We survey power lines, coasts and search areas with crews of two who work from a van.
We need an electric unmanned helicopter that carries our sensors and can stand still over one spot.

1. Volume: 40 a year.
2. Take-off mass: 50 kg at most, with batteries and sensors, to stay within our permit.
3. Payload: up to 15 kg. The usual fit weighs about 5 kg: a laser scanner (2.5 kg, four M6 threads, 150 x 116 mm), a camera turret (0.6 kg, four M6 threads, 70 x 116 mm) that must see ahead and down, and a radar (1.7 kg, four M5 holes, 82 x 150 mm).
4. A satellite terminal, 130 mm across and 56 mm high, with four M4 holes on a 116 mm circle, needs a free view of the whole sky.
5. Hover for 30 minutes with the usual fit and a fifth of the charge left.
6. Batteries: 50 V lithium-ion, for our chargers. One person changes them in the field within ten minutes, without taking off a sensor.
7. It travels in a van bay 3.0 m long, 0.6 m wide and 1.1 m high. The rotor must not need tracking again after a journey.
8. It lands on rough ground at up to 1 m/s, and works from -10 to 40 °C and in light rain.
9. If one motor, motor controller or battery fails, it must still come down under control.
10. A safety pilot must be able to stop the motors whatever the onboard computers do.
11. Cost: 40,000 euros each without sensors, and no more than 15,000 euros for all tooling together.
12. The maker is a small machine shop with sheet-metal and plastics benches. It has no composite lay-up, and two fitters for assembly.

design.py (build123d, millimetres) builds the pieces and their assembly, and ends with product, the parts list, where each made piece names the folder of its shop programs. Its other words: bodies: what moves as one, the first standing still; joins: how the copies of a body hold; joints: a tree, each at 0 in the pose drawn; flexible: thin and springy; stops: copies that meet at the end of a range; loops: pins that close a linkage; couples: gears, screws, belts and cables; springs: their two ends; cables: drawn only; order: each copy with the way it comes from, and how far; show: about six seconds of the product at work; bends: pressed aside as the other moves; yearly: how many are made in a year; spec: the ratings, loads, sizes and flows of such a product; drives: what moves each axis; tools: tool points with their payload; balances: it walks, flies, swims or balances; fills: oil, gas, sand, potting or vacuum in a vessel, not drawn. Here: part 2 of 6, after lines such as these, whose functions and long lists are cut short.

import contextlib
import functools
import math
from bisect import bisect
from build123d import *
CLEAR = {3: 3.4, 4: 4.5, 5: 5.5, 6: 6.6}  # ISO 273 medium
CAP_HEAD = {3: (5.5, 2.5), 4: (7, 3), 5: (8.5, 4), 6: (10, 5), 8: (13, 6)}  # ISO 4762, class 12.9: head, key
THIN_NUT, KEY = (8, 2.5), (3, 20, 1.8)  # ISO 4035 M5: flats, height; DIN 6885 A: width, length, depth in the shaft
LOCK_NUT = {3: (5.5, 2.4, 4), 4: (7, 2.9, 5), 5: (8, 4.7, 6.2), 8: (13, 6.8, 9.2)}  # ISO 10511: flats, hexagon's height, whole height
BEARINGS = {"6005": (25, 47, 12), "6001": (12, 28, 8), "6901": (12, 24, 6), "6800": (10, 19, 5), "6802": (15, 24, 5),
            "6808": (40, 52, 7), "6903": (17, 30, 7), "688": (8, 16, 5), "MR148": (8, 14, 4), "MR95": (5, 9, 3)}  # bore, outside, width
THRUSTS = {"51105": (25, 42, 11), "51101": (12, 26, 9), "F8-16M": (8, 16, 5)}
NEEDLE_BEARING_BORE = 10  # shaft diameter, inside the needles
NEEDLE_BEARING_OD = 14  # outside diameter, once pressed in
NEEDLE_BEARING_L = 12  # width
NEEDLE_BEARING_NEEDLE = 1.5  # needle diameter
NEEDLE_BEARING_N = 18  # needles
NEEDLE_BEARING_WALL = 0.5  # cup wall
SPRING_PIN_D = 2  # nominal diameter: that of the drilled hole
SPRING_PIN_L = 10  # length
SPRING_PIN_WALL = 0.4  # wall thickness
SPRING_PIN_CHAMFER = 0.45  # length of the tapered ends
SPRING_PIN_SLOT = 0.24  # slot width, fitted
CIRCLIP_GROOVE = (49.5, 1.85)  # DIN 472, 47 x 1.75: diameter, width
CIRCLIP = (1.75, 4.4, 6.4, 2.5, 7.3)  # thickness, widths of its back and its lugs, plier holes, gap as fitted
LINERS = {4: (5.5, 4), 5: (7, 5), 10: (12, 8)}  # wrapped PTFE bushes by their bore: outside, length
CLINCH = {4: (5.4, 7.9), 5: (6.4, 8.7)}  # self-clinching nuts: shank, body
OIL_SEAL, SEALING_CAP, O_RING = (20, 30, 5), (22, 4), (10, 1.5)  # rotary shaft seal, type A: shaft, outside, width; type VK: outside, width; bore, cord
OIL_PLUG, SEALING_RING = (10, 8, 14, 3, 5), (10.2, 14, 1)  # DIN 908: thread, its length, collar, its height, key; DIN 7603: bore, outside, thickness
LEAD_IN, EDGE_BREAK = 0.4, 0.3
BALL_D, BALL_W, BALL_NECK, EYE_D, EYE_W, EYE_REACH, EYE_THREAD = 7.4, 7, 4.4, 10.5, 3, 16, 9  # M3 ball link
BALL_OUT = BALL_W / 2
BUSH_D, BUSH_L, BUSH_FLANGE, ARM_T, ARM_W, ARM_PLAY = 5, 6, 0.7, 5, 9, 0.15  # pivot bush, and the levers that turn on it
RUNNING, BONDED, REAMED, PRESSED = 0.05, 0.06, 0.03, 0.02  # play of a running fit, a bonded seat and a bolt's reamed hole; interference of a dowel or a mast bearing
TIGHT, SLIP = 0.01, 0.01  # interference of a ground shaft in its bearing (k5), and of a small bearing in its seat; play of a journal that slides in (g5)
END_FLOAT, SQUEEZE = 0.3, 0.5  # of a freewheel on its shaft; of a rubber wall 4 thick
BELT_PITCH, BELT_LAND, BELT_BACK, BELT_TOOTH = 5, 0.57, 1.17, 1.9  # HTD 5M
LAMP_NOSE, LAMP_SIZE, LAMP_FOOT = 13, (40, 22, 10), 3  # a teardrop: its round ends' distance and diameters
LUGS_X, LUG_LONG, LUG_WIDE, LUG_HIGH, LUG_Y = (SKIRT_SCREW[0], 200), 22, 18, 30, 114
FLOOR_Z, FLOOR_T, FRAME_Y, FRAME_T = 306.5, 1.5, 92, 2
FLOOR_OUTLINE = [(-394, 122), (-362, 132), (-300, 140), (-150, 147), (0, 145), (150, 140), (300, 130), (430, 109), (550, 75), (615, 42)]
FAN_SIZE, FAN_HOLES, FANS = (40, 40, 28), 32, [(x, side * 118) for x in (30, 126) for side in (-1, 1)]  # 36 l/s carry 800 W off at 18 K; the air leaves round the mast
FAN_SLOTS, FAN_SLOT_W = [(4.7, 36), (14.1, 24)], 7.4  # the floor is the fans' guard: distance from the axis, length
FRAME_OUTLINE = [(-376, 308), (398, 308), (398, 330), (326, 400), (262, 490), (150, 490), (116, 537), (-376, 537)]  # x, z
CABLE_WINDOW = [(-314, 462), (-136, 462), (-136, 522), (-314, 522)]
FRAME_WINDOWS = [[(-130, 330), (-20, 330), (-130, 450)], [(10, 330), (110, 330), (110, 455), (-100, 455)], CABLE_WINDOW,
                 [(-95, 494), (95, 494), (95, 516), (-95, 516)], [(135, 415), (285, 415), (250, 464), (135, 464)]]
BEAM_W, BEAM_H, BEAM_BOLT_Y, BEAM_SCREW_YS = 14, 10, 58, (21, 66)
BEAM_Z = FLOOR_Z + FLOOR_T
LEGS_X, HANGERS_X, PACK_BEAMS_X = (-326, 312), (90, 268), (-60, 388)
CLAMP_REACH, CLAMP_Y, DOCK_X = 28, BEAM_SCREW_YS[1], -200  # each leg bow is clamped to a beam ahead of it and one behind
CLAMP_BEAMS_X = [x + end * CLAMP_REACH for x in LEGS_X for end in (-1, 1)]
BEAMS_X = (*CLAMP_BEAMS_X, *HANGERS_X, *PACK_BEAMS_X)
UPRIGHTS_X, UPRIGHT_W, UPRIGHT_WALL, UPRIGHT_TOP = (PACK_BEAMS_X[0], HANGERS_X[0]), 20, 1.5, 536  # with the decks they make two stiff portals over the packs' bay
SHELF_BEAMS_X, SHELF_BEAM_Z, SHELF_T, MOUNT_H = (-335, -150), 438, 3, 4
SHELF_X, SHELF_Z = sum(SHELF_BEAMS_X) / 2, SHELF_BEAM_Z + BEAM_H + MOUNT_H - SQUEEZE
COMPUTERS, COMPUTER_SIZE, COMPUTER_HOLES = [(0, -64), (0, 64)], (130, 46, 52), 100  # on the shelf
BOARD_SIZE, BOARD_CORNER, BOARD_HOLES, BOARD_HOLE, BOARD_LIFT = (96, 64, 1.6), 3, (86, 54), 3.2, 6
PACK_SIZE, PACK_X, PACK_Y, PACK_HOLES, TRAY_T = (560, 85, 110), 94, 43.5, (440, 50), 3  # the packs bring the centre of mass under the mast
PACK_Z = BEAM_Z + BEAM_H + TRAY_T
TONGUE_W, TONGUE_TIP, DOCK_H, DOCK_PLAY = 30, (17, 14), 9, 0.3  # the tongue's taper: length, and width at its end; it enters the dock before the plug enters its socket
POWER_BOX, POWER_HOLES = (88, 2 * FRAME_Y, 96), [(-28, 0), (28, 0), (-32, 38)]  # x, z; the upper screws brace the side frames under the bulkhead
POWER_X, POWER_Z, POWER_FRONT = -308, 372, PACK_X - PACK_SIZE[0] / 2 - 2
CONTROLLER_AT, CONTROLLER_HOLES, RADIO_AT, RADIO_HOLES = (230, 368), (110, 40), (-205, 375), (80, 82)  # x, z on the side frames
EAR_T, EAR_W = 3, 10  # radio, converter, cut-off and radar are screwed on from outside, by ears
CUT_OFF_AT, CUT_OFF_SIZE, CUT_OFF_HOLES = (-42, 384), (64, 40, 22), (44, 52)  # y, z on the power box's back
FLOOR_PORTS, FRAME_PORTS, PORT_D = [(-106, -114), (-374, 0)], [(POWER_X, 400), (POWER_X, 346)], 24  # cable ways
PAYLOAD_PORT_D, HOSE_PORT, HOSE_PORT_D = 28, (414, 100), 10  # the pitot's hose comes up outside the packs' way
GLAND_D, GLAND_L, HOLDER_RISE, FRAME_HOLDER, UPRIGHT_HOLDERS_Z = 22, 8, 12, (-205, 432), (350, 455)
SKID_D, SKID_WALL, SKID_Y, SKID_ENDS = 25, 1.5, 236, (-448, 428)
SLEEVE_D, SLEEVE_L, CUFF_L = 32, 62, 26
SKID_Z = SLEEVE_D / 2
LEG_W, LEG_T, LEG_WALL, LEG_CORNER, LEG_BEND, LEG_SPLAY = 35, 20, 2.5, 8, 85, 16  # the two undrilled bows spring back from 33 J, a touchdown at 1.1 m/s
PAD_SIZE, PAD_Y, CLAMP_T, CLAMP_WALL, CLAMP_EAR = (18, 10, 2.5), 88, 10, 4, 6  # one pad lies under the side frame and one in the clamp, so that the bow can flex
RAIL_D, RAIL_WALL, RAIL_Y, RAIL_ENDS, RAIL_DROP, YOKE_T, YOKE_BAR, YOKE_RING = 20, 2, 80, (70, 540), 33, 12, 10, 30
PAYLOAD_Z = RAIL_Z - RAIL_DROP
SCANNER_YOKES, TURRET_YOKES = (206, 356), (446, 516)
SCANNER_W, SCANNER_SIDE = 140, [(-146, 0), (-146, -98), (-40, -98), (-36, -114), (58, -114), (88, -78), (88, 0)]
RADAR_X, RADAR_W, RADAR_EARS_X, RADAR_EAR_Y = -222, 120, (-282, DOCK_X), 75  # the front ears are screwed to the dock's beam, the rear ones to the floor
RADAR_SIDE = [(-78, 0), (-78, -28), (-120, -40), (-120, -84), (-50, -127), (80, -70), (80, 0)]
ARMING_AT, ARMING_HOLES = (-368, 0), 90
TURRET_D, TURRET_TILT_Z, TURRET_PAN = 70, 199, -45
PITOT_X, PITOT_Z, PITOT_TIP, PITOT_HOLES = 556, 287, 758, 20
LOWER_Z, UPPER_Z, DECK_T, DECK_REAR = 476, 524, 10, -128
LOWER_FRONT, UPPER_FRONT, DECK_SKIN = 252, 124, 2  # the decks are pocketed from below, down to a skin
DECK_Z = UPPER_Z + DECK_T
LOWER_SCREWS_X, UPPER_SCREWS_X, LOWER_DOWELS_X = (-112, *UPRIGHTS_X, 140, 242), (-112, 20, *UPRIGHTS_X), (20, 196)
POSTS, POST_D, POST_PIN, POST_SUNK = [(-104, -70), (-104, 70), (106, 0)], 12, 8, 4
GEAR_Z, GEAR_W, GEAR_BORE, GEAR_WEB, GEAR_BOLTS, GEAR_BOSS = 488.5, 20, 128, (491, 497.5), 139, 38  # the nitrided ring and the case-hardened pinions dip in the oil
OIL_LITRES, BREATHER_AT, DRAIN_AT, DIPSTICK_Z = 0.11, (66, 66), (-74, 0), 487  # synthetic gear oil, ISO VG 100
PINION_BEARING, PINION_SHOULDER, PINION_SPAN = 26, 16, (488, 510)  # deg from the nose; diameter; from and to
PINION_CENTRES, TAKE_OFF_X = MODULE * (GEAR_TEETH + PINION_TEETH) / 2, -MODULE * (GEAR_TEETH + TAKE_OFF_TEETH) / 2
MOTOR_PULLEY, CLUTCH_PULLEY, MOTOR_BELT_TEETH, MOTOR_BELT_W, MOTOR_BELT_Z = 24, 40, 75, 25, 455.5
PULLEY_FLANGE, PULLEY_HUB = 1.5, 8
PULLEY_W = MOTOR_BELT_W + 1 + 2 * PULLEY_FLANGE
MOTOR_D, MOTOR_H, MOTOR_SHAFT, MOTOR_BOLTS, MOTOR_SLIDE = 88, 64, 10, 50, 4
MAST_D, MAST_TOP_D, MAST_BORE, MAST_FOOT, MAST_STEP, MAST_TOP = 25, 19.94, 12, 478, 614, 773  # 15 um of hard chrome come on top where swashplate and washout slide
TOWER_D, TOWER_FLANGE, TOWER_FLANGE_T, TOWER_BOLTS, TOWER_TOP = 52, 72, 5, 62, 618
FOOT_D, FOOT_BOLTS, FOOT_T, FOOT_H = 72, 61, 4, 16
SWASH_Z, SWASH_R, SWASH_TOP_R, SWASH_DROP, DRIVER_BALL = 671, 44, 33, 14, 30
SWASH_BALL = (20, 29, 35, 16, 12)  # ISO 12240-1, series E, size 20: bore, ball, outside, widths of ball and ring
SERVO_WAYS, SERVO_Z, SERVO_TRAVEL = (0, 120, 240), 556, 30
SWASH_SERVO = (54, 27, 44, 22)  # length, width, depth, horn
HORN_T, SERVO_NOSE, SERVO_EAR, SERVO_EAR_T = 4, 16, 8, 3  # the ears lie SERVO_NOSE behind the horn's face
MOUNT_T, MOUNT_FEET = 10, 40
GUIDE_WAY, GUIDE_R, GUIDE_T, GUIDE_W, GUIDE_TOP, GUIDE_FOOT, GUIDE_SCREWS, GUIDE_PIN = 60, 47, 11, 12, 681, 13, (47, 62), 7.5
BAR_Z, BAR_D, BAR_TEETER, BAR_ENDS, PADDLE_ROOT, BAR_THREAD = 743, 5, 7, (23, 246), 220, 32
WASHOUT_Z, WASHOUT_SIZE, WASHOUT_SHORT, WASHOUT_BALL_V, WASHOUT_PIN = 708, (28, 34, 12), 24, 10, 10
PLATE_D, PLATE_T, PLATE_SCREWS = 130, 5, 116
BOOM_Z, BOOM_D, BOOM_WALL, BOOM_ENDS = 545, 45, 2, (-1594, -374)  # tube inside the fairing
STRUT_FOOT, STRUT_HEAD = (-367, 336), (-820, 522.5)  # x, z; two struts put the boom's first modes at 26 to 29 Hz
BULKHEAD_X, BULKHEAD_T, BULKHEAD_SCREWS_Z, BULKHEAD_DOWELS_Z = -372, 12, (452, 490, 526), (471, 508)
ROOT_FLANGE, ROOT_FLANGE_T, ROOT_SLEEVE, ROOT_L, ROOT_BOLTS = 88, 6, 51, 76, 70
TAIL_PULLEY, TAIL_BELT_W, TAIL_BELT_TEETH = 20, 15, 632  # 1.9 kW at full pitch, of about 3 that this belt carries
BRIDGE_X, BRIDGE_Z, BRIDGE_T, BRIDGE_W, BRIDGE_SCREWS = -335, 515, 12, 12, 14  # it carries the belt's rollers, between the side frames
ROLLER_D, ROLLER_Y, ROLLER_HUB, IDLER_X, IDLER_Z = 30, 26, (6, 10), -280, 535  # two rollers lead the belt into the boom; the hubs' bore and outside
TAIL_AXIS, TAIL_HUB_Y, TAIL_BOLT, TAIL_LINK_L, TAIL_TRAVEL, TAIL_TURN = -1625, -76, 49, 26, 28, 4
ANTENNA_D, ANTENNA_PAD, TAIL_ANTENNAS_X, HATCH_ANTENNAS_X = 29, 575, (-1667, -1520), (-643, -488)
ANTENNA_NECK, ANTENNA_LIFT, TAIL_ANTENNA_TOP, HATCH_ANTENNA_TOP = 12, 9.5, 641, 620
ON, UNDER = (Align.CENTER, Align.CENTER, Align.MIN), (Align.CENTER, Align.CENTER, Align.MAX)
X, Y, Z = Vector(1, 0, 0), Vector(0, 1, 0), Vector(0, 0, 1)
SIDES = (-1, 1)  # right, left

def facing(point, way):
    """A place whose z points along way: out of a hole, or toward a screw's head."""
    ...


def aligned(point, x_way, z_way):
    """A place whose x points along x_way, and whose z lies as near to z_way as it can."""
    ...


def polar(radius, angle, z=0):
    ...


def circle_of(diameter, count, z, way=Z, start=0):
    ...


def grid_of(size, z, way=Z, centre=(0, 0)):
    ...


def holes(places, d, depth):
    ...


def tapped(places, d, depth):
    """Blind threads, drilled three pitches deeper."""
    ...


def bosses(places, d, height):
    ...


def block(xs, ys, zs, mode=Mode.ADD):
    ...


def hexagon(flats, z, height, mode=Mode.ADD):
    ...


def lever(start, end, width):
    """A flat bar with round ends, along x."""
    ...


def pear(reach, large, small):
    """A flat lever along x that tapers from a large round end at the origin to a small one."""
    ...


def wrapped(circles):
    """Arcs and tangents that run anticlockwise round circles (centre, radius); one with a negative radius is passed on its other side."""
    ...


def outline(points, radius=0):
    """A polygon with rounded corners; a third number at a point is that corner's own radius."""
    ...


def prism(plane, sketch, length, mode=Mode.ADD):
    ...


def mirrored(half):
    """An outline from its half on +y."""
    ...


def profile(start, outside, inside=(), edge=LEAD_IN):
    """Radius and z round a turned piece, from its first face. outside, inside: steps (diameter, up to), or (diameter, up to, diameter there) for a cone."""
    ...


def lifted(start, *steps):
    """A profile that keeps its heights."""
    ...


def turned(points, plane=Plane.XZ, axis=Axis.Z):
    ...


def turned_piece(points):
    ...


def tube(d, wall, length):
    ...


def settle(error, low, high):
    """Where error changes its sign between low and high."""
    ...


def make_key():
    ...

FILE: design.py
def make_lock_nut(d):  # ISO 10511
    flats, height, whole = LOCK_NUT[d]
    with BuildPart() as nut:
        hexagon(flats, 0, height)
        Cylinder(0.46 * flats, whole, align=ON)
        holes([Pos(0, 0, whole)], d, whole)
    return nut.part


def make_ring(bore, outside, width):
    return tube(outside, (outside - bore) / 2, width)


def make_dowel(d, length):  # ISO 2338
    return turned_piece(profile(0, [(d, length)], edge=0.3))


def make_stud(d, length):
    with BuildPart() as stud:
        Cylinder(d / 2, length, align=UNDER)
    return stud.part


def make_anchor_nut():  # bonded into a shell from inside
    return turned_piece([(2, -3), (4, -3), (4, 0), (3, 0), (3, 1.1), (2, 1.1)])


def make_clinch_nut(d):
    shank, body = CLINCH[d]
    return turned_piece([(d / 2, -0.9), (shank / 2, -0.9), (shank / 2, 0), (body / 2, 0), (body / 2, 2), (d / 2, 2)])


def make_oil_seal():
    """Its back lies on z = 0, and its open side, with the garter spring, faces the oil above."""
    shaft, outside, width = OIL_SEAL
    r, room = shaft / 2, (outside - shaft) / 2
    case = [(0.93, 0), (1, 0.1), (1, 0.9), (0.93, 1), (0.76, 1), (0.72, 0.95), (0.72, 0.28)]
    lip = [(0.3, 0.28), (0.25, 0.42), (0.3, 0.56), (0.3, 0.76), (0.36, 0.8), (0.36, 0.88), (0.3, 0.95), (0.23, 0.95), (0, 0.72), (0.2, 0.28), (0.22, 0)]
    section = outline([(r + a * room, b * width) for a, b in case] + [(r + a * width, b * width) for a, b in lip])
    with BuildPart() as seal:
        with BuildSketch(Plane.XZ):
            add(section)
            with Locations((r + 0.34 * width, 0.66 * width)):
                Circle(0.07 * width)
        revolve(axis=Axis.Z)
    return seal.part


def make_sealing_cap():
    """A rubber-covered steel cup; its closed side lies on z = 0."""
    outside, width = SEALING_CAP
    with BuildPart() as cap:
        turned(profile(0, [(outside, width)]))
        holes([Pos(0, 0, width)], outside - 3, width - 1.2)
    return cap.part


def make_o_ring():
    bore, cord = O_RING
    with BuildPart() as ring:
        Torus((bore + cord) / 2, cord / 2)
    return ring.part


def make_drain_plug():  # DIN 908
    d, length, collar, height, key = OIL_PLUG
    with BuildPart() as plug:
        turned(lifted(-length, [(d, 0), (collar, height)]))
        hexagon(key, height - key, key, Mode.SUBTRACT)
    return plug.part


def make_breather():
    """The filler plug. Air passes from cross holes in its splash guard to those under its cap."""
    d, length, flats, _, _ = OIL_PLUG
    guard, neck, cap, top = -14, 5, 10, 14
    with BuildPart() as breather:
        turned(lifted(DIPSTICK_Z - DECK_Z - SEALING_RING[2], [(3, guard), (d - 2, -length), (d, cap), (flats - 1, top)]))
        hexagon(flats, 0, neck)
        holes([Pos(0, 0, cap)], 4, cap - guard - 1)
        holes([facing((d / 2, 0, z), X) for z in (guard + 2, cap - 2)], 2, d)
    return breather.part


def make_collar():  # DIN 705, bore 5
    with BuildPart() as collar:
        add(make_ring(BAR_D, 10, 6))
        holes([facing((0, 5, 3), Y)], 3, 4)
    return collar.part


def make_bearing(name, inner):
    bore, outside, width = BEARINGS[name]
    split = bore + 0.32 * (outside - bore)
    d, big = (bore, split) if inner else (split + 0.2, outside)
    return turned_piece(profile(0, [(big, width)], [(d, width)], edge=0.3 if big - d > 1.6 and width > 4 else 0.15))


def make_needle_bearing_cup():
    with BuildPart() as cup:
        Cylinder(NEEDLE_BEARING_OD / 2, NEEDLE_BEARING_L)
        fillet(cup.edges().filter_by(GeomType.CIRCLE), 0.8 * NEEDLE_BEARING_WALL)  # drawn and rolled over
        Cylinder(NEEDLE_BEARING_OD / 2 - NEEDLE_BEARING_WALL, NEEDLE_BEARING_L - 2 * NEEDLE_BEARING_WALL, mode=Mode.SUBTRACT)
        Cylinder(NEEDLE_BEARING_BORE / 2 + 0.2 * NEEDLE_BEARING_NEEDLE, NEEDLE_BEARING_L, mode=Mode.SUBTRACT)  # the lips keep the cage in
    return Pos(0, 0, NEEDLE_BEARING_L / 2) * cup.part


def make_needle_bearing_needles():
    middle, room = (NEEDLE_BEARING_BORE + NEEDLE_BEARING_NEEDLE) / 2, NEEDLE_BEARING_L - 2 * NEEDLE_BEARING_WALL
    with BuildPart() as needles:
        Cylinder(middle + 0.25 * NEEDLE_BEARING_NEEDLE, room - 0.2)  # the cage
        Cylinder(middle - 0.2 * NEEDLE_BEARING_NEEDLE, room, mode=Mode.SUBTRACT)
        with PolarLocations(middle, NEEDLE_BEARING_N):
            Cylinder(NEEDLE_BEARING_NEEDLE / 2 - 0.01, room - 0.4 * NEEDLE_BEARING_NEEDLE - 0.6)
    return Pos(0, 0, NEEDLE_BEARING_L / 2) * needles.part


def make_circlip():  # DIN 472, sprung into its groove, with its gap toward -y
    (thickness, back, lug, hole, gap), outer = CIRCLIP, CIRCLIP_GROOVE[0] / 2
    reach, across = outer - lug + hole, gap / 2 + hole
    turn = math.asin(across / reach)
    with BuildPart() as ring:
        with BuildSketch() as flat:
            Circle(outer + back)
            with Locations((0, -0.2 * back)):
                Circle(outer - 0.8 * back, mode=Mode.SUBTRACT)
            with Locations(Rot(0, 0, math.degrees(turn)) * Pos(-gap / 4, -outer)):
                Rectangle(2 * hole + gap / 2, 2 * lug)
            mirror(about=Plane.YZ)
            Circle(outer, mode=Mode.INTERSECT)
            Rectangle(gap, 2 * outer, align=(Align.CENTER, Align.MAX), mode=Mode.SUBTRACT)
            fillet(flat.vertices(), 0.2 * back)
            with Locations(*[(side * across, -reach * math.cos(turn)) for side in SIDES]):
                Circle(hole / 2, mode=Mode.SUBTRACT)
        extrude(amount=thickness)
    return ring.part


def make_spring_pin_pin():
    with BuildPart() as pin:
        with Locations((0, 0, -SPRING_PIN_L / 2)):
            Cylinder(SPRING_PIN_D / 2, SPRING_PIN_L)
            chamfer(pin.edges().filter_by(GeomType.CIRCLE), SPRING_PIN_CHAMFER, 0.5 * SPRING_PIN_WALL)
            Cylinder(SPRING_PIN_D / 2 - SPRING_PIN_WALL, SPRING_PIN_L, mode=Mode.SUBTRACT)
        with Locations((0, -SPRING_PIN_D / 2, -SPRING_PIN_L / 2)):
            Box(SPRING_PIN_SLOT, SPRING_PIN_D, SPRING_PIN_L, mode=Mode.SUBTRACT)
    return pin.part


def make_liner(bore):
    return make_ring(bore + 2 * SLIP, *LINERS[bore])


def make_thrust(name, shaft):
    """The shaft washer on top; under it, the housing washer with the balls."""
    bore, outside, height = THRUSTS[name]
    split = round(0.7 * height, 1)
    if shaft:
        return turned_piece([(bore / 2, split), (outside / 2 - 0.2, split), (outside / 2 - 0.2, height), (bore / 2, height)])
    return make_ring(bore + 0.4, outside, split)


def make_swash_ball():  # of bearing polymer, so that it slides dry on the mast
    bore, ball, _, width, _ = SWASH_BALL
    with BuildPart() as ring:
        Sphere(ball / 2)
        Box(ball, ball, width, mode=Mode.INTERSECT)
        Cylinder((bore + RUNNING) / 2, ball, mode=Mode.SUBTRACT)
    return ring.part


def make_swash_race():
    _, ball, outside, _, width = SWASH_BALL
    with BuildPart() as ring:
        Cylinder(outside / 2, width)
        Sphere(ball / 2 + 0.03, mode=Mode.SUBTRACT)
    return ring.part


def make_link_ball(play=0, necks=True):
    with BuildPart() as ball:
        Sphere(BALL_D / 2)
        Box(BALL_D, BALL_D, math.sqrt(BALL_D ** 2 - BALL_NECK ** 2), mode=Mode.INTERSECT)
        if necks:
            Cylinder(BALL_NECK / 2, BALL_W)
        Cylinder((3 + play) / 2, BALL_D, mode=Mode.SUBTRACT)
    return ball.part


def make_link_eye():
    with BuildPart() as eye:
        Cylinder(EYE_D / 2, EYE_W)
        turned([(4.4, 0), (EYE_REACH, 0), (EYE_REACH, 2.6), (7, 2.6), (4.4, 1.4)], Plane.XY, Axis.X)
        Sphere(BALL_D / 2 + 0.03, mode=Mode.SUBTRACT)
        holes([facing((EYE_REACH, 0, 0), X)], 3, EYE_THREAD)
    return eye.part


DRIVER_L = math.hypot(DRIVER_BALL - WASHOUT_SHORT, WASHOUT_Z - SWASH_Z)


def make_radius_link():  # a ball eye at the origin, a pivot hub at the other end
    shank = lever(8, DRIVER_L, 6)
    with BuildPart() as link:
        Cylinder(EYE_D / 2, EYE_W)
        prism(Plane.XY.offset(-EYE_W / 2), shank, EYE_W)
        bosses([Pos(DRIVER_L, 0, -ARM_T / 2)], ARM_W, ARM_T)
        Sphere(BALL_D / 2 + 0.03, mode=Mode.SUBTRACT)
        holes([Pos(DRIVER_L, 0, ARM_T)], BUSH_D + REAMED, 2 * ARM_T)
    return link.part


def pitch_radius(teeth):
    return teeth * BELT_PITCH / (2 * math.pi)


def pulley_pin(width):
    """The place of the cross pin in a pulley's hub, on the axis."""
    return facing((0, 0, width / 2 + 0.5 + PULLEY_FLANGE + PULLEY_HUB / 2), X)


def make_pulley(teeth, width, bore, hub=0, keyed=False):
    """HTD 5M with two flanges, centred on its belt."""
    tip, half = pitch_radius(teeth) - BELT_LAND, width / 2 + 0.5
    with BuildPart() as pulley:
        Cylinder(tip, 2 * half)
        with PolarLocations(tip - 0.5, teeth):
            Cylinder(1.65, 2 * half, mode=Mode.SUBTRACT)
        bosses([facing((0, 0, side * half), side * Z) for side in SIDES], 2 * tip + 6, PULLEY_FLANGE)
        if hub:
            bosses([Pos(0, 0, half + PULLEY_FLANGE)], hub, PULLEY_HUB)
            holes([pulley_pin(width) * Pos(0, 0, hub)], 3 - PRESSED, 2 * hub)
        Cylinder(bore / 2, 4 * width, mode=Mode.SUBTRACT)
        if keyed:
            block((KEY[2] - KEY[0] - bore / 2 - 0.2, 0), (-KEY[0] / 2, KEY[0] / 2), (-2 * width, 2 * width), Mode.SUBTRACT)
    return pulley.part


def belt_slant(centres):
    return math.asin((pitch_radius(CLUTCH_PULLEY) - pitch_radius(MOTOR_PULLEY)) / centres)


MOTOR_CENTRES = settle(lambda c: 2 * c * math.cos(belt_slant(c)) + BELT_PITCH * ((CLUTCH_PULLEY + MOTOR_PULLEY) / 2 - MOTOR_BELT_TEETH)
                       + 2 * belt_slant(c) * (pitch_radius(CLUTCH_PULLEY) - pitch_radius(MOTOR_PULLEY)), 80, 140)


def make_motor_belt():
    """Round the clutch pulley at the origin and the motor's on +x; teeth are drawn on the free runs."""
    slant, large, small = math.degrees(belt_slant(MOTOR_CENTRES)), pitch_radius(CLUTCH_PULLEY), pitch_radius(MOTOR_PULLEY)

    def loop(out):
        a, b = (lambda angle: polar(large + out, angle)), (lambda angle: polar(small + out, angle) + X * MOTOR_CENTRES)
        return Wire([Edge.make_three_point_arc(a(90 - slant), a(180), a(slant - 90)), Edge.make_line(a(slant - 90), b(slant - 90)),
                     Edge.make_three_point_arc(b(slant - 90), b(0), b(90 - slant)), Edge.make_line(b(90 - slant), a(90 - slant))])

    teeth = [polar(large - BELT_LAND - 0.3, side * (90 - slant)) + polar(s, -side * slant) for side in SIDES for s in range(17, 95, BELT_PITCH)]
    with BuildPart() as belt:
        extrude(Face(loop(BELT_BACK), [loop(-BELT_LAND)]), MOTOR_BELT_W / 2, both=True)
        with Locations(*teeth):
            Cylinder(BELT_TOOTH - 0.4, MOTOR_BELT_W)
    return belt.part


BELT_R, ROLLERS = pitch_radius(TAIL_PULLEY), [Vector(BRIDGE_X, side * ROLLER_Y) for side in SIDES]


def tail_belt_path(idler_y, out=0):
    """Seen from above, out from its pitch line, and as if it had no twist: from the right roller by the take-off and the idler to the left one, and round the tail pulley."""
    backs = [(centre, out - ROLLER_D / 2 - BELT_BACK) for centre in ROLLERS]
    return wrapped([backs[0], ((TAKE_OFF_X, 0), BELT_R + out), ((IDLER_X, idler_y), BELT_R + out), backs[1], ((TAIL_AXIS, 0), BELT_R + out)])


IDLER = Vector(IDLER_X, round(settle(lambda y: sum(edge.length for edge in tail_belt_path(y)) - TAIL_BELT_TEETH * BELT_PITCH, 10, 40), 1))


def make_tail_belt():
    """Level from the take-off to the rollers, and then a quarter turn to the tail shaft; drawn without teeth."""
    inner, outer = [tail_belt_path(IDLER.Y, out)[:7] for out in (-BELT_LAND, BELT_BACK)]
    ends = [Edge.make_line(inner[0] @ 0, outer[0] @ 0), Edge.make_line(inner[-1] @ 1, outer[-1] @ 1)]
    section = lambda side: Wire.make_polygon([(0, side * r, z * TAIL_BELT_W / 2) for r, z in ((-BELT_LAND, -1), (BELT_BACK, -1), (BELT_BACK, 1), (-BELT_LAND, 1))])
    with BuildPart() as belt:
        extrude(Face(Wire([*inner, *outer, *ends])), TAIL_BELT_W / 2, both=True)
        for side in SIDES:
            front, rear = Vector(BRIDGE_X + 0.5, side * (ROLLER_Y - ROLLER_D / 2 - BELT_BACK)), Vector(TAIL_AXIS, 0, side * BELT_R)
            stations = [(front, 0), (front - X * 20, 0), *[(front + (rear - front) * share, 90 * share) for share in (0.25, 0.5, 0.75)], (rear + X * 20, 90), (rear, 90)]
            add(Solid.make_loft([Pos(point) * Rot(angle, 0, 0) * section(side) for point, angle in stations], ruled=True))
        add(Pos(TAIL_AXIS, 0, 0) * Rot(90, 0, 0) * Solid.revolve(Face(Pos(0, BELT_R, 0) * section(1)), 180, Axis.Z))
    return belt.part


ROLLER_TOP = BOOM_Z + TAIL_BELT_W / 2 + 3

def make_roller():
    """Centred on its belt; it turns on a hub, and its bearings aren't drawn."""
    half = TAIL_BELT_W / 2 + 1.5
    return turned_piece(lifted(-half, [(ROLLER_D, half)], [(ROLLER_HUB[1] + RUNNING, half)]))


def make_roller_hub(foot):
    return make_ring(*ROLLER_HUB, ROLLER_TOP - foot)


# ================================================================ bought units
MOTOR_HOLES = circle_of(MOTOR_BOLTS, 4, 0, -Z, 45)
MOTOR_SHOULDER = MOTOR_BELT_Z + PULLEY_W / 2 - LOWER_Z - DECK_T
MOTOR_END = facing((0, 0, MOTOR_SHOULDER - PULLEY_W + 0.5), -Z)  # just inside the pulley, so that its screw clamps
KEY_SEAT = aligned((KEY[2] - MOTOR_SHAFT / 2, 0, MOTOR_BELT_Z - LOWER_Z - DECK_T), Z, -X)


def make_motor_stator():
    with BuildPart() as stator:
        turned(profile(0, [(MOTOR_D, 10), (30, 14), (MOTOR_D - 14, MOTOR_H - 10)], [(MOTOR_SHAFT + 0.1, MOTOR_H - 10)]))
        holes(MOTOR_HOLES, 5, 9)
    return stator.part


def make_motor_rotor():
    shaft, bell, end, key = MOTOR_SHAFT / 2, MOTOR_D / 2, MOTOR_END.position.Z, make_key()
    with BuildPart() as rotor:
        turned([(0, end), (shaft, end), (shaft, MOTOR_SHOULDER), (shaft + 1.5, MOTOR_SHOULDER), (shaft + 1.5, -0.5), (shaft, -0.5), (shaft, MOTOR_H - 10), (12, MOTOR_H - 10), (12, MOTOR_H - 7), (bell - 6, MOTOR_H - 7), (bell - 6, 11), (bell, 11),
                (bell, MOTOR_H - 6), (bell - 6, MOTOR_H), (0, MOTOR_H)])
        holes(circle_of(54, 6, MOTOR_H), 16, 7)
        holes([MOTOR_END], 4, 10)
        add(KEY_SEAT * key, mode=Mode.SUBTRACT)
    return rotor.part


def servo_ears(size, z):
    """A servo's origin is on its output, in the horn's face; its case and its horn lie toward +x."""
    length, width, _, _ = size
    return [Pos((length - width) / 2 + side * (length + SERVO_EAR) / 2, y, z) for side in SIDES for y in ((-7, 7) if width > 24 else (0,))]


def make_servo_case(size):
    length, width, depth, _ = size
    ends, top = (-width / 2, length - width / 2), -HORN_T - 1.5
    with BuildPart() as case:
        block(ends, (-width / 2, width / 2), (top - depth, top))
        fillet(case.edges().filter_by(Axis.Z), 2)
        block((ends[0] - SERVO_EAR, ends[1] + SERVO_EAR), (-width / 2, width / 2), (-SERVO_NOSE - SERVO_EAR_T, -SERVO_NOSE))
        holes(servo_ears(size, -SERVO_NOSE), CLEAR[3], SERVO_EAR_T)
        holes([Pos(0, 0, top)], 8 + RUNNING, 6)
    return case.part


def make_servo_horn(size):
    with BuildPart() as horn:
        prism(Plane.XY, lever(0, size[3], 8), -HORN_T)
        Cylinder(6, HORN_T, align=UNDER)
        Cylinder(4, HORN_T + 7.5, align=UNDER)
        holes([Pos(size[3], 0, 0)], 3, HORN_T)
    return horn.part


def pair(spacing, way=-Z):
    return [facing((side * spacing / 2, 0, 0), way) for side in SIDES]


def make_unit(size, taps=(), ears=None):
    """A ribbed metal case that stands on z = 0, with a round socket at each end, and M4 threads below or ears beside it."""
    length, width, height = size
    with BuildPart() as unit:
        Box(length, width, height, align=ON)
        fillet(unit.edges().filter_by(Axis.Z), 4)
        with Locations((0, 0, height)), GridLocations(0, 7, 1, int(width / 7) - 1):
            Box(length - 16, 3.5, 5, mode=Mode.SUBTRACT)
        bosses([facing((side * length / 2, 0, height / 2), side * X) for side in SIDES], 14, 6)
        if ears:
            for side in SIDES:
                prism(Plane.XY, Pos(side * ears[0] / 2, 0) * Rot(0, 0, 90) * lever(-ears[1] / 2, ears[1] / 2, EAR_W), EAR_T)
            holes(grid_of(ears, EAR_T), CLEAR[4], EAR_T)
        else:
            holes(taps, 4, 9)
    return unit.part


PACK_TAPS, PACK_PLUG = grid_of(PACK_HOLES, 0, -Z), (24, 14, 52)  # plug: diameter, length, height


def make_pack():
    length, _, height = PACK_SIZE
    with BuildPart() as pack:
        Box(*PACK_SIZE, align=ON)
        fillet(pack.edges().filter_by(Axis.X), 5)
        bosses([facing((-length / 2, 0, PACK_PLUG[2]), -X)], *PACK_PLUG[:2])
        block((length / 2, length / 2 + 16), (-30, 30), (height - 44, height - 34))
        block((length / 2, length / 2 + 10), (-24, 24), (height - 45, height - 33), Mode.SUBTRACT)
        holes(PACK_TAPS, 4, 7)
    return pack.part


POWER_TAPS = [facing((x, side * FRAME_Y, z), side * Y) for x, z in POWER_HOLES for side in SIDES]
CUT_OFF = aligned((-POWER_BOX[0] / 2, CUT_OFF_AT[0], CUT_OFF_AT[1] - POWER_Z), Y, -X)
CUT_OFF_TAPS = [CUT_OFF * p for p in grid_of(CUT_OFF_HOLES, 0)]


def make_power_box():
    with BuildPart() as box:
        Box(*POWER_BOX)
        fillet(box.edges().filter_by(Axis.Y), 5)
        block((0, POWER_FRONT - POWER_X), (-PACK_SIZE[1], PACK_SIZE[1]), (-32, 32))
        bosses([facing((0, side * FRAME_Y, z - POWER_Z), side * Y) for _, z in FRAME_PORTS for side in SIDES], GLAND_D, GLAND_L)
        holes([facing((POWER_FRONT - POWER_X, side * PACK_Y, PACK_Z + PACK_PLUG[2] - POWER_Z), X) for side in SIDES], PACK_PLUG[0] + 1, PACK_PLUG[1] - 2)  # the contacts float
        holes(POWER_TAPS + CUT_OFF_TAPS, 4, 9)
    return box.part


ARMING_TAPS = [facing((0, side * ARMING_HOLES / 2, 0), Z) for side in SIDES]


def make_arming_box():
    with BuildPart() as box:
        Box(36, ARMING_HOLES + 20, 34, align=UNDER)
        fillet(box.edges().filter_by(Axis.Z), 5)
        bosses([facing((0, -ARMING_HOLES / 2 - 10, -17), -Y)], 20, 16)
        bosses([Pos(FLOOR_PORTS[1][0] - ARMING_AT[0], 0, 0)], GLAND_D, GLAND_L)
        holes(ARMING_TAPS, 4, 9)
    return box.part


RADAR_SCREWS, RADAR_SOCKETS = [facing((x - RADAR_X, side * RADAR_EAR_Y, -EAR_T), -Z) for x in RADAR_EARS_X for side in SIDES], -44
RADAR_BARS = [((-114, -84), (-72, -110)), ((-40, -118), (8, -97))]  # from and to, in x and z
RADAR_PLATES, RADAR_HEADS = [((0, 22), (-31, -17), 9), ((38, 58), (-27, -16), 4)], [(-26, -72), (-54, -74)]  # x, z, and how far they stand out; screw heads


def make_radar():
    side_view, cover = outline(RADAR_SIDE, 9), outline([(-64, -12), (-64, -78), (-36, -98), (30, -68), (30, -12)], 5)
    (x0, z0), (x1, z1) = RADAR_SIDE[4:6]
    with BuildPart() as radar:
        prism(Plane.XZ.offset(-RADAR_W / 2), side_view, RADAR_W)
        chamfer([e for e in radar.edges() if abs(abs(e.center().Y) - RADAR_W / 2) < 0.01], 3)
        prism(Plane.XZ.offset(-RADAR_W / 2 - 6), cover, RADAR_W + 12)
        bosses([facing(((x0 + x1) / 2, 0, (z0 + z1) / 2), (z1 - z0, 0, x0 - x1))], 96, 5)
        bosses([facing((x1, y, RADAR_SOCKETS), X) for y in (-36, 0, 36)], 16, 12)
        bosses([facing((x, side * (RADAR_W / 2 + 6), -26), side * Y) for x in (-46, -18) for side in SIDES], 14, 5)
        for xs, zs, out in RADAR_PLATES:
            block(xs, (-RADAR_W / 2 - out, RADAR_W / 2 + out), zs)
        bosses([facing((x, side * (RADAR_W / 2 + 6), z), side * Y) for x, z in RADAR_HEADS for side in SIDES], 6, 2)
        for a, b in [[Vector(x, side * RADAR_W / 2, z) for x, z in bar] for bar in RADAR_BARS for side in SIDES]:
            bosses([facing(a, b - a)], 10, (b - a).length)
        for x in RADAR_EARS_X:
            prism(Plane((x - RADAR_X, 0, 0), x_dir=Y, z_dir=Z), lever(-RADAR_EAR_Y, RADAR_EAR_Y, EAR_W + 4), -EAR_T)
        holes(RADAR_SCREWS, CLEAR[5], EAR_T)
    return radar.part


def yoke_taps(yokes):
    return grid_of((yokes[1] - yokes[0], 2 * BEAM_BOLT_Y), 0)


SCANNER_FINS = [((-140, -44), (-94, -72)), ((-20, 38), (-104, -58))]  # x, z
SCANNER_PLUG, SCANNER_PLUG_Z = profile(0, [(12, 22), (9, 44), (7, 74), (10, 88), (10, 112, 3)]), -67  # it stands out ahead of the fins


def make_scanner():
    width, rear, front, side_view = SCANNER_W, SCANNER_SIDE[0][0], SCANNER_SIDE[-1][0], outline(SCANNER_SIDE, 6)
    with BuildPart() as scanner:
        prism(Plane.XZ.offset(-width / 2), side_view, width)
        chamfer([e for e in scanner.edges() if abs(abs(e.center().Y) - width / 2) < 0.01], 3)
        for xs in ((-126, -86), (-64, -26), (0, 64)):
            block(xs, (-60, 60), (0, 16))
        for x in (24, 46, 68):
            block((x - 3, x + 3), (-width / 2 - 5, width / 2 + 5), (-56, -8))
        bosses([facing((rear, 16 - width / 2, -62), -X)], 26, 20)
        bosses([facing((front, 0, -36), X)], 56, 14)
        block((front - 20, front + 48), (14, 26), (-73, -65))
        bosses([facing((x, side * width / 2, z), side * Y) for x, z in ((-122, -14), (-70, -18), (-2, -34)) for side in SIDES], 10, 4)
        holes(yoke_taps(SCANNER_YOKES), 6, 12)
    return scanner.part


def make_scanner_fins():
    face = -SCANNER_W / 2
    plug = facing((SCANNER_FINS[1][0][1] - 1, face - 6.5, SCANNER_PLUG_Z), X) * turned_piece(SCANNER_PLUG)
    with BuildPart() as fins:
        block((-50, -10), (face - 2, face), SCANNER_FINS[0][1])
        for xs, (z0, z1) in SCANNER_FINS:
            block(xs, (face - 7, face), (z0, z1))
            for z in range(z0 + 5, z1 - 2, 6):
                block(xs, (face - 8, face - 3), (z - 1.5, z + 1.5), Mode.SUBTRACT)
        add(plug)
    return fins.part


TURRET_TILT, CAMERA_FACE = TURRET_TILT_Z - PAYLOAD_Z, 22


def make_turret_base():
    half = (TURRET_YOKES[1] - TURRET_YOKES[0]) / 2
    with BuildPart() as base:
        Box(2 * half + 20, 2 * BEAM_BOLT_Y + 18, 7, align=UNDER)
        fillet(base.edges().filter_by(Axis.Z), 8)
        block((7 - half, half - 7), (-62, 62), (0, 44))
        holes(yoke_taps(TURRET_YOKES), 6, 7)
        holes([facing((0, 0, -7), -Z)], 30 + RUNNING, 12)
    return base.part


def make_turret_fork():
    low = TURRET_TILT - 34
    with BuildPart() as fork:
        turned([(0, low), (TURRET_D / 2, low, 24), (TURRET_D / 2, -7.5), (15, -7.5), (15, 5), (0, 5)])
        block((-40, 40), (-24, 24), (-90, -10), Mode.SUBTRACT)
        block((CAMERA_FACE, 40), (-40, 40), (-90, 0), Mode.SUBTRACT)
        holes([facing((0, side * 24, TURRET_TILT), -side * Y) for side in SIDES], 16 + RUNNING, 6)
    return fork.part


LENSES = [(0, 6, 34), (-9, -19, 14), (9, -19, 14)]  # y, z, diameter


def make_turret_camera():
    with BuildPart() as camera:
        Cylinder(30, 47, rotation=(90, 0, 0))
        block((0, CAMERA_FACE), (-23.5, 23.5), (-29, 22))
        block((CAMERA_FACE, 40), (-30, 30), (-40, 40), Mode.SUBTRACT)
        Cylinder(8, 60, rotation=(90, 0, 0))
    return camera.part


def make_turret_lenses():
    with BuildPart() as lenses:
        block((CAMERA_FACE, CAMERA_FACE + 1), (-12, 12), (-20, 0))
        for y, z, d in LENSES:
            bosses([facing((CAMERA_FACE, y, z - 2), X)], d, 3)
            holes([facing((CAMERA_FACE + 3, y, z - 2), X)], 0.8 * d, 1.5)
    return lenses.part


PITOT_TAPS = [facing((0, side * PITOT_HOLES / 2, 0), Z) for side in SIDES]


def make_pitot():
    drop = PITOT_Z - FLOOR_Z
    with BuildPart() as pitot:
        Box(16, PITOT_HOLES + 12, 8 - drop, align=UNDER)
        bosses([facing((0, 0, drop), X)], 6, PITOT_TIP - PITOT_X)
        holes([facing((PITOT_TIP - PITOT_X, 0, drop), X)], 2, 20)
        holes(PITOT_TAPS, 4, 9)
    return pitot.part


def make_antenna(top, neck):
    """A stub on an M6 stud; the neck passes through the fairing."""
    height, r = top - ANTENNA_PAD, ANTENNA_D / 2
    foot = [(ANTENNA_NECK / 2, 0), (ANTENNA_NECK / 2, neck), (r, neck)] if neck else [(r, 0)]
    return turned_piece([(0, -6), (3, -6), (3, 0), *foot, (r, neck + 6), (r - 2.5, height, 3), (0, height)])


def make_lamp():
    reach, large, small = LAMP_SIZE
    foot, lens = [Pos(LAMP_NOSE, 0) * Rot(0, 0, 180) * pear(reach, large - rim, small - rim) for rim in (0, 2)]
    with BuildPart() as lamp:
        prism(Plane.XY, foot, LAMP_FOOT)
        with BuildSketch(Plane.XY.offset(LAMP_FOOT)):
            add(lens)
            Rectangle(3 * reach, large, align=(Align.CENTER, Align.MIN), mode=Mode.INTERSECT)
        revolve(axis=Axis(Z * LAMP_FOOT, X), revolution_arc=180)
        Cylinder(4, 8, align=UNDER)
    return lamp.part


def make_pickup():  # M8 Hall sensor
    with BuildPart() as pickup:
        Cylinder(4, DECK_Z - RING_HEADS_Z - 1.5, align=UNDER)
        hexagon(13, 0, 4)
    return pickup.part


SATCOM_HOLES = circle_of(PLATE_SCREWS, 4, 4)


def make_satcom():
    with BuildPart() as antenna:
        turned([(0, 0), (PLATE_D / 2, 0), (PLATE_D / 2, 4), (52, 4), (52, 56, 14), (0, 56)])
        holes(SATCOM_HOLES, CLEAR[4], 4)
    return antenna.part


def make_tube_plug(d, wall):  # its ribs are drawn as one band, as they lie in the tube
    ribs = d / 2 - wall + 0.04
    return turned_piece([(0, -12), (ribs - 1, -12), (ribs, -10), (ribs, 0), (d / 2, 0), (d / 2, 4, 3), (0, 4)])


def make_grommet(hole):  # its lips taper, and so fold through the hole
    bore, groove, rim, lip, land = hole / 2 - 2.5, hole / 2, hole / 2 + 1.2, 2, 0.5
    half = [(bore, -lip), (groove, -lip), (rim, -land), (rim, 0), (groove, 0)]
    return turned_piece(half + [(r, FLOOR_T - z) for r, z in half[::-1]])


FAN_SCREWS = grid_of((FAN_HOLES, FAN_HOLES), FAN_SIZE[2])[::3]


def make_fan():
    width, _, height = FAN_SIZE
    with BuildPart() as fan:
        Box(*FAN_SIZE, align=ON)
        fillet(fan.edges().filter_by(Axis.Z), 3)
        holes([Pos(0, 0, height)], width - 2, height)
        holes(grid_of((FAN_HOLES, FAN_HOLES), height), 3.5, height)
        bosses([Pos(0, 0, 2)], 22, height - 2)
        with Locations((0, 0, height - 3)), PolarLocations(14.5, 4, 45):
            Box(11, 1.5, 6)
        with Locations((0, 0, 11)), PolarLocations(13.5, 5):
            Box(8, 1, 14, rotation=(40, 0, 0))
    return fan.part


def make_standoff(d, flats, length):  # male and female
    with BuildPart() as standoff:
        hexagon(flats, 0, length)
        Cylinder(d / 2, d + 2, align=UNDER)
        holes([Pos(0, 0, length)], d, min(length - 1, 2 * d))
    return standoff.part


# ================================================================ frame
def plate(shape, thickness, drilled, windows=()):
    """Flat sheet on z = 0; drilled: {diameter: [(x, y)]}."""
    with BuildPart() as piece:
        prism(Plane.XY, shape, thickness)
        for window in windows:
            prism(Plane.XY, window, thickness, Mode.SUBTRACT)
        for d, spots in drilled.items():
            holes([Pos(x, y, thickness) for x, y in spots], d, thickness)
    return piece.part


def spots_of(places, centre=(0, 0)):
    return [(centre[0] + p.position.X, centre[1] + p.position.Y) for p in places]


def oblong(length, width, radius, centre=(0, 0)):
    return outline(spots_of([Pos(a * length / 2, b * width / 2) for a, b in ((-1, -1), (1, -1), (1, 1), (-1, 1))], centre), radius)


def floor_plan():
    """The outline, with the fans' grilles."""
    rim = outline(mirrored([(*FLOOR_OUTLINE[0], 10), *FLOOR_OUTLINE[1:-1], (*FLOOR_OUTLINE[-1], 20)]))
    grilles = [Pos(x, y + side * off) * lever((FAN_SLOT_W - length) / 2, (length - FAN_SLOT_W) / 2, FAN_SLOT_W) for x, y in FANS for off, length in FAN_SLOTS for side in SIDES]
    with BuildSketch() as plan:
        add(rim)
        add(grilles, mode=Mode.SUBTRACT)
    return plan.sketch


def make_floor():
    """The edges that a hand meets are broken: the rim's on both faces, and the grilles' from below."""
    blank = plate(floor_plan(), FLOOR_T, {
        CLEAR[6]: [(x, side * BEAM_BOLT_Y) for x in HANGERS_X + PACK_BEAMS_X for side in SIDES],
        CLINCH[5][0]: spots_of(RADAR_SCREWS[:2], (RADAR_X, 0)),
        CLEAR[5]: spots_of(RADAR_SCREWS[2:], (RADAR_X, 0)) + [(x, side * CLAMP_Y) for x in CLAMP_BEAMS_X for side in SIDES],
        CLEAR[4]: spots_of(ARMING_TAPS, ARMING_AT) + spots_of(PITOT_TAPS, (PITOT_X, 0)),
        CLEAR[3]: [(x, side * LUG_Y) for x in LUGS_X for side in SIDES] + [s for centre in FANS for s in spots_of(FAN_SCREWS, centre)],
        PAYLOAD_PORT_D: FLOOR_PORTS[:1], PORT_D: FLOOR_PORTS[1:], HOSE_PORT_D: [HOSE_PORT]})
    with BuildPart() as floor:
        add(blank)
        under, top = floor.faces().sort_by(Axis.Z)[0], floor.faces().sort_by(Axis.Z)[-1]
        grilles = [edge for wire in under.inner_wires() if len(wire.edges()) > 1 for edge in wire.edges()]
        chamfer([*under.outer_wire().edges(), *top.outer_wire().edges(), *grilles], EDGE_BREAK)
    return floor.part


INNER_BEAMS = [(DOCK_X, BEAM_Z), *[(x, SHELF_BEAM_Z) for x in SHELF_BEAMS_X]]  # x, z of those that only the side frames hold
FRAME_SCREWS = {"floor": [(x, BEAM_Z + BEAM_H / 2) for x in BEAMS_X], "beams": [(x, z + BEAM_H / 2) for x, z in INNER_BEAMS],
                "gearbox": [(x, z + DECK_T / 2) for xs, z in ((LOWER_SCREWS_X, LOWER_Z), (UPPER_SCREWS_X, UPPER_Z)) for x in xs],
                "bulkhead": [(BULKHEAD_X + BULKHEAD_T / 2, z) for z in BULKHEAD_SCREWS_Z], "power box": [(POWER_X + x, POWER_Z + z) for x, z in POWER_HOLES],
                "bridge": [(BRIDGE_X + side * BRIDGE_SCREWS / 2, BRIDGE_Z + BRIDGE_T / 2) for side in SIDES]}
FRAME_DOWELS = {"gearbox": [(x, LOWER_Z + DECK_T / 2) for x in LOWER_DOWELS_X], "bulkhead": [(BULKHEAD_X + BULKHEAD_T / 2, z) for z in BULKHEAD_DOWELS_Z]}
DOWEL_DEEP = 10 - FRAME_T
DOWEL_SLOT = (4 + RUNNING, 1)  # width, travel: of each pair of dowels the first stands in a reamed hole, and the second in a slot that points at it
CONTROLLER_TAPS, RADIO_SCREWS, COMPUTER_TAPS = grid_of(CONTROLLER_HOLES, 0, -Z), grid_of(RADIO_HOLES, EAR_T), pair(COMPUTER_HOLES)


def dowel_slots():
    width, travel = DOWEL_SLOT
    return [aligned(second, Vector(second) - Vector(first), Z) * lever(-travel / 2, travel / 2, width) for first, second in FRAME_DOWELS.values()]


def make_side_frame():
    return plate(outline(FRAME_OUTLINE, 4), FRAME_T, {
        CLEAR[4]: sum(FRAME_SCREWS.values(), []) + spots_of(CONTROLLER_TAPS, CONTROLLER_AT), CLINCH[4][0]: spots_of(RADIO_SCREWS, RADIO_AT), CLEAR[5]: [STRUT_FOOT],
        4 + REAMED: [first for first, _ in FRAME_DOWELS.values()], PORT_D: FRAME_PORTS}, [*[outline(w, 8) for w in FRAME_WINDOWS], *dowel_slots()])


def make_edge_guard():
    """A rubber channel round the window that the leads pass; in the side frame's coordinates."""
    (x0, z0), _, (x1, z1), _ = CABLE_WINDOW
    ring = lambda out: oblong(x1 - x0 + 2 * out, z1 - z0 + 2 * out, 8 + out, ((x0 + x1) / 2, (z0 + z1) / 2))
    with BuildPart() as guard:
        prism(Plane.XY, ring(0), FRAME_T)
        for z in (-1, FRAME_T):
            prism(Plane.XY.offset(z), ring(1.2), 1)
        prism(Plane.XY.offset(-1), ring(-1.5), FRAME_T + 2, Mode.SUBTRACT)
    return guard.part


def make_upright():
    """It stands on z = 0, with the face y = 0 against its side frame; a key reaches its screws through the outer wall."""
    heights, inside = [z - BEAM_Z for z in (BEAM_Z + BEAM_H / 2, LOWER_Z + DECK_T / 2, UPPER_Z + DECK_T / 2)], UPRIGHT_W - 2 * UPRIGHT_WALL
    with BuildPart() as upright:
        with BuildSketch():
            with Locations((0, UPRIGHT_W / 2)):
                Rectangle(UPRIGHT_W, UPRIGHT_W)
                Rectangle(inside, inside, mode=Mode.SUBTRACT)
        extrude(amount=UPRIGHT_TOP - BEAM_Z)
        holes([facing((0, 0, z), -Y) for z in heights], CLEAR[4], UPRIGHT_WALL)
        holes([facing((0, UPRIGHT_W, z), Y) for z in heights], CAP_HEAD[4][0] + 0.5, UPRIGHT_WALL)
    return upright.part


def edge_taps(xs, z):
    tapped([facing((x, side * FRAME_Y, z), side * Y) for x in xs for side in SIDES], 4, 10)


def make_beam():
    with BuildPart() as beam:
        Box(BEAM_W, 2 * FRAME_Y, BEAM_H, align=ON)
        edge_taps([0], BEAM_H / 2)
        for d, y in ((6, BEAM_BOLT_Y), *[(5, y) for y in (*BEAM_SCREW_YS, RADAR_EAR_Y)]):
            holes([Pos(0, side * y, BEAM_H) for side in SIDES], d, BEAM_H)
    return beam.part


SHELF_SCREWS = [(x - SHELF_X, side * BEAM_SCREW_YS[1]) for x in SHELF_BEAMS_X for side in SIDES]
BOARD_SCREWS = spots_of(grid_of(BOARD_HOLES, 0))


def make_shelf():
    return plate(oblong(SHELF_BEAMS_X[1] - SHELF_BEAMS_X[0] + 22, 2 * FRAME_Y - 6, 8), SHELF_T, {
        8: SHELF_SCREWS, CLEAR[4]: [s for centre in COMPUTERS for s in spots_of(COMPUTER_TAPS, centre)], 3: BOARD_SCREWS},
        [oblong(64, 40, 8), *[oblong(76, 26, 8, centre) for centre in COMPUTERS]])


TRAY_SCREWS = [(PACK_BEAMS_X[1] - PACK_X, y - PACK_Y) for y in BEAM_SCREW_YS]
DOCK_SCREWS = [(0, side * y) for y in BEAM_SCREW_YS for side in SIDES]


def make_tray():
    """Its tongue lies in the dock, and two thumb screws hold its front."""
    rear, front, taper, edge = -PACK_SIZE[0] / 2, TRAY_SCREWS[0][0] + 10, DOCK_X - BEAM_W / 2 - PACK_X, PACK_SIZE[1] / 2
    half = [(front, edge, 6), (rear, edge, 6), (rear, TONGUE_W / 2, 4), (taper, TONGUE_W / 2, 0), (taper - TONGUE_TIP[0], TONGUE_TIP[1] / 2, 3)]
    blank = plate(outline(mirrored(half)), TRAY_T, {CLEAR[4]: spots_of(PACK_TAPS), CLEAR[5]: TRAY_SCREWS}, [oblong(length, 65, 10, (x, 0)) for x, length in ((-142, 132), (0, 132), (142, 132), (256, 48))])
    with BuildPart() as tray:
        add(blank)
        with Locations(*PACK_TAPS):
            Cone(2, 4.5, 2.5, align=UNDER, mode=Mode.SUBTRACT)
    return tray.part


def make_dock():
    """It bridges both trays' tongues on a cross beam, so that the plugs carry no load."""
    blank, half = plate(oblong(BEAM_W, 2 * BEAM_SCREW_YS[1] + BEAM_W, 3), DOCK_H, {CLEAR[5]: DOCK_SCREWS}), TONGUE_W / 2 + DOCK_PLAY
    with BuildPart() as dock:
        add(blank)
        for side in SIDES:
            block((-BEAM_W, BEAM_W), (side * PACK_Y - half, side * PACK_Y + half), (0, TRAY_T + DOCK_PLAY), Mode.SUBTRACT)
    return dock.part


def make_board():
    return plate(oblong(*BOARD_SIZE[:2], BOARD_CORNER), BOARD_SIZE[2], {BOARD_HOLE: BOARD_SCREWS})


ROOT_SCREWS, ROOT_DOWELS = circle_of(ROOT_BOLTS, 4, 0, Z, 45), circle_of(ROOT_BOLTS, 2, 0)


def make_bulkhead():
    """Its origin is on the boom's axis, in the front face; z points aft, y up."""
    low, high = BULKHEAD_SCREWS_Z[0] - 8 - BOOM_Z, BULKHEAD_SCREWS_Z[-1] + 11 - BOOM_Z
    blank = plate(outline([(-FRAME_Y, low), (FRAME_Y, low), (FRAME_Y, high), (36, 45), (-36, 45), (-FRAME_Y, high)], 4), BULKHEAD_T,
                  {BOOM_D - 3: [(0, 0)], 6: spots_of(ROOT_SCREWS), 5 - PRESSED: spots_of(ROOT_DOWELS)},
                  [outline([(side * x, y) for x, y in ((6, low + 9), (76, low + 9), (76, -16), (48, -16), (30, -44), (6, -44))], 7) for side in SIDES])
    with BuildPart() as bulkhead:
        add(blank)
        tapped([facing((side * FRAME_Y, z - BOOM_Z, BULKHEAD_T / 2), side * X) for z in BULKHEAD_SCREWS_Z for side in SIDES], 4, 9)
        holes([facing((side * FRAME_Y, z - BOOM_Z, BULKHEAD_T / 2), side * X) for z in BULKHEAD_DOWELS_Z for side in SIDES], 4 - PRESSED, DOWEL_DEEP + 1)
    return bulkhead.part


# ================================================================ landing gear and payload rails
PAD_GAP = PAD_SIZE[2] - SQUEEZE
LEG_TOP = FLOOR_Z - PAD_GAP - LEG_T / 2
LEG_RUN = (LEG_TOP - LEG_BEND * (1 - math.sin(math.radians(LEG_SPLAY))) - SKID_Z) / math.cos(math.radians(LEG_SPLAY))
LEG_FLAT = SKID_Y - LEG_RUN * math.sin(math.radians(LEG_SPLAY)) - LEG_BEND * math.cos(math.radians(LEG_SPLAY))
LEG_SHORT = 10  # the bow ends so far above the skid's axis


def make_bow():
    """Bent in its own xy plane: x across the aircraft, y up from the middle of the top."""
    turn = lambda side, angle: Vector(side * LEG_FLAT, -LEG_BEND) + polar(LEG_BEND, 90 - side * angle)
    down = lambda side: polar(1, side * LEG_SPLAY - 90)
    foot = lambda side, run: turn(side, 90 - LEG_SPLAY) + down(side) * run
    path = [Edge.make_line(turn(-1, 0), turn(1, 0))]
    for side in SIDES:
        path += [Edge.make_three_point_arc(*[turn(side, (90 - LEG_SPLAY) * share) for share in (0, 0.5, 1)]), Edge.make_line(foot(side, 0), foot(side, LEG_RUN - LEG_SHORT))]
    with BuildPart() as bow:
        with BuildSketch(Plane(foot(-1, LEG_RUN - LEG_SHORT), x_dir=Z, z_dir=-down(-1))):
            RectangleRounded(LEG_W, LEG_T, LEG_CORNER)
            RectangleRounded(LEG_W - 2 * LEG_WALL, LEG_T - 2 * LEG_WALL, LEG_CORNER - LEG_WALL, mode=Mode.SUBTRACT)
        sweep(path=Wire(path))
        holes([Pos(foot(side, LEG_RUN) + Z * LEG_W) for side in SIDES], SLEEVE_D, 2 * LEG_W)
    return bow.part


def make_leg_clamp():  # its mounting face is y = 0
    inside, deep, end = LEG_W / 2 + 0.1, LEG_T + 2 * PAD_GAP, CLAMP_REACH + 6
    half = [(inside, -deep, 6.2), (inside, 0, 1), (end, 0), (end, -CLAMP_EAR, 1), (inside + CLAMP_WALL, -CLAMP_EAR, 1.6), (inside + CLAMP_WALL, -deep - CLAMP_WALL, 10)]
    blank = plate(outline(half + [(-p[0], *p[1:]) for p in half[::-1]]), CLAMP_T, {})
    with BuildPart() as clamp:
        add(blank)
        holes([facing((side * CLAMP_REACH, 0, CLAMP_T / 2), Y) for side in SIDES], CLEAR[5], CLAMP_EAR)
    return clamp.part


def make_leg_pad():
    with BuildPart() as pad:
        Box(*PAD_SIZE, align=ON)
    return pad.part


SLEEVE = profile(0, [(SLEEVE_D - 3, 5, SLEEVE_D), (SLEEVE_D, SLEEVE_L - 5), (SLEEVE_D, SLEEVE_L, SLEEVE_D - 3)], [(SKID_D + 0.25, SLEEVE_L)])


def make_sleeve():
    with BuildPart() as sleeve:
        turned(SLEEVE)
        holes([facing((0, SLEEVE_D, SLEEVE_L / 2), Y)], 5.2, 2 * SLEEVE_D)
    return sleeve.part


def make_skid():
    blank = tube(SKID_D, SKID_WALL, SKID_ENDS[1] - SKID_ENDS[0])
    with BuildPart() as skid:
        add(blank)
        holes([facing((0, SKID_D, x - SKID_ENDS[0]), Y) for x in LEGS_X], 5.2, 2 * SKID_D)
    return skid.part


def make_cuff():
    return turned_piece(profile(0, [(SLEEVE_D, CUFF_L)], [(SKID_D - SQUEEZE, CUFF_L)], edge=1))


def make_rail():
    return tube(RAIL_D, RAIL_WALL, RAIL_ENDS[1] - RAIL_ENDS[0])


YOKE_SCREWS = [facing((side * (RAIL_Y + RAIL_D / 2), RAIL_DROP, YOKE_T / 2), side * X) for side in SIDES]

def make_yoke():
    """It hangs the rails under the floor and, turned over, a payload on the rails; its mounting face is y = 0."""
    inside, outside, top = RAIL_Y - YOKE_RING / 2, RAIL_Y + YOKE_RING / 2, RAIL_DROP + YOKE_RING / 2
    half = [(outside, 0, 6), (outside, top, 13), (inside, top, 13), (inside, YOKE_BAR, 1.6)]
    blank = plate(outline(half + [(-x, y, r) for x, y, r in half[::-1]]), YOKE_T, {RAIL_D + 0.2: [(side * RAIL_Y, RAIL_DROP) for side in SIDES]})
    with BuildPart() as yoke:
        add(blank)
        holes([facing((side * BEAM_BOLT_Y, YOKE_BAR, YOKE_T / 2), Y) for side in SIDES], CLEAR[6], YOKE_BAR)
        holes([p * Pos(0, 0, 7) for p in YOKE_SCREWS], 5, 9)
    return yoke.part


# ================================================================ gearbox
PINIONS = [polar(PINION_CENTRES, side * PINION_BEARING) for side in SIDES]
MOTORS = [p + X * MOTOR_CENTRES for p in PINIONS]
SHAFTS = [*PINIONS, Vector(TAKE_OFF_X, 0)]
FOOT_SCREWS, TOWER_SCREWS = circle_of(FOOT_BOLTS, 4, 0, -Z), circle_of(TOWER_BOLTS, 6, 0, Z, 30)
SEAT_FLOOR = MAST_FOOT - LOWER_Z
PICKUP_AT = tuple(polar(GEAR_BOLTS / 2, -65))[:2]  # over the heads of the ring's screws


def servo_place(way):
    """A swash servo: its output points at the mast, and its horn ends under the swashplate's ball."""
    return Rot(0, 0, way) * aligned((SWASH_R + BALL_OUT, SWASH_SERVO[3], SERVO_Z), -Y, -X)


MOUNT_FACE, MOUNT_MIDDLE = -SERVO_NOSE - SERVO_EAR_T, (SWASH_SERVO[0] - SWASH_SERVO[1]) / 2
MOUNT_SCREWS = [facing((MOUNT_MIDDLE + side * MOUNT_FEET / 2, DECK_Z - SERVO_Z, MOUNT_FACE - MOUNT_T / 2), -Y) for side in SIDES]
DECK_SCREWS = spots_of([servo_place(way) * p for way in SERVO_WAYS for p in MOUNT_SCREWS])
GUIDE_SPOTS = spots_of([Pos(polar(r, GUIDE_WAY)) for r in GUIDE_SCREWS])


def sector(radii, angles):
    with BuildSketch() as sketch:
        Circle(radii[1])
        Circle(radii[0], mode=Mode.SUBTRACT)
        Polygon((0, 0), *[tuple(polar(2 * radii[1], angle))[:2] for angle in angles], align=None, mode=Mode.INTERSECT)
        fillet([v for v in sketch.vertices() if edges_at(sketch, v, GeomType.LINE)], 6.5)
    return sketch.sketch


def deck(front, screws, drilled, windows, pockets, sectors=()):
    both = lambda shapes: [outline([(x, side * y) for x, y in shape], 6.5) for shape in shapes for side in SIDES]
    blank = plate(oblong(front - DECK_REAR, 2 * FRAME_Y, 4, ((front + DECK_REAR) / 2, 0)), DECK_T, {CLEAR[5]: POSTS} | drilled, both(windows))
    hollows = [*both(pockets), *sectors]
    with BuildPart() as piece:
        add(blank)
        for hollow in hollows:
            prism(Plane.XY, hollow, DECK_T - DECK_SKIN, Mode.SUBTRACT)
        edge_taps(screws, DECK_T / 2)
    return piece.part
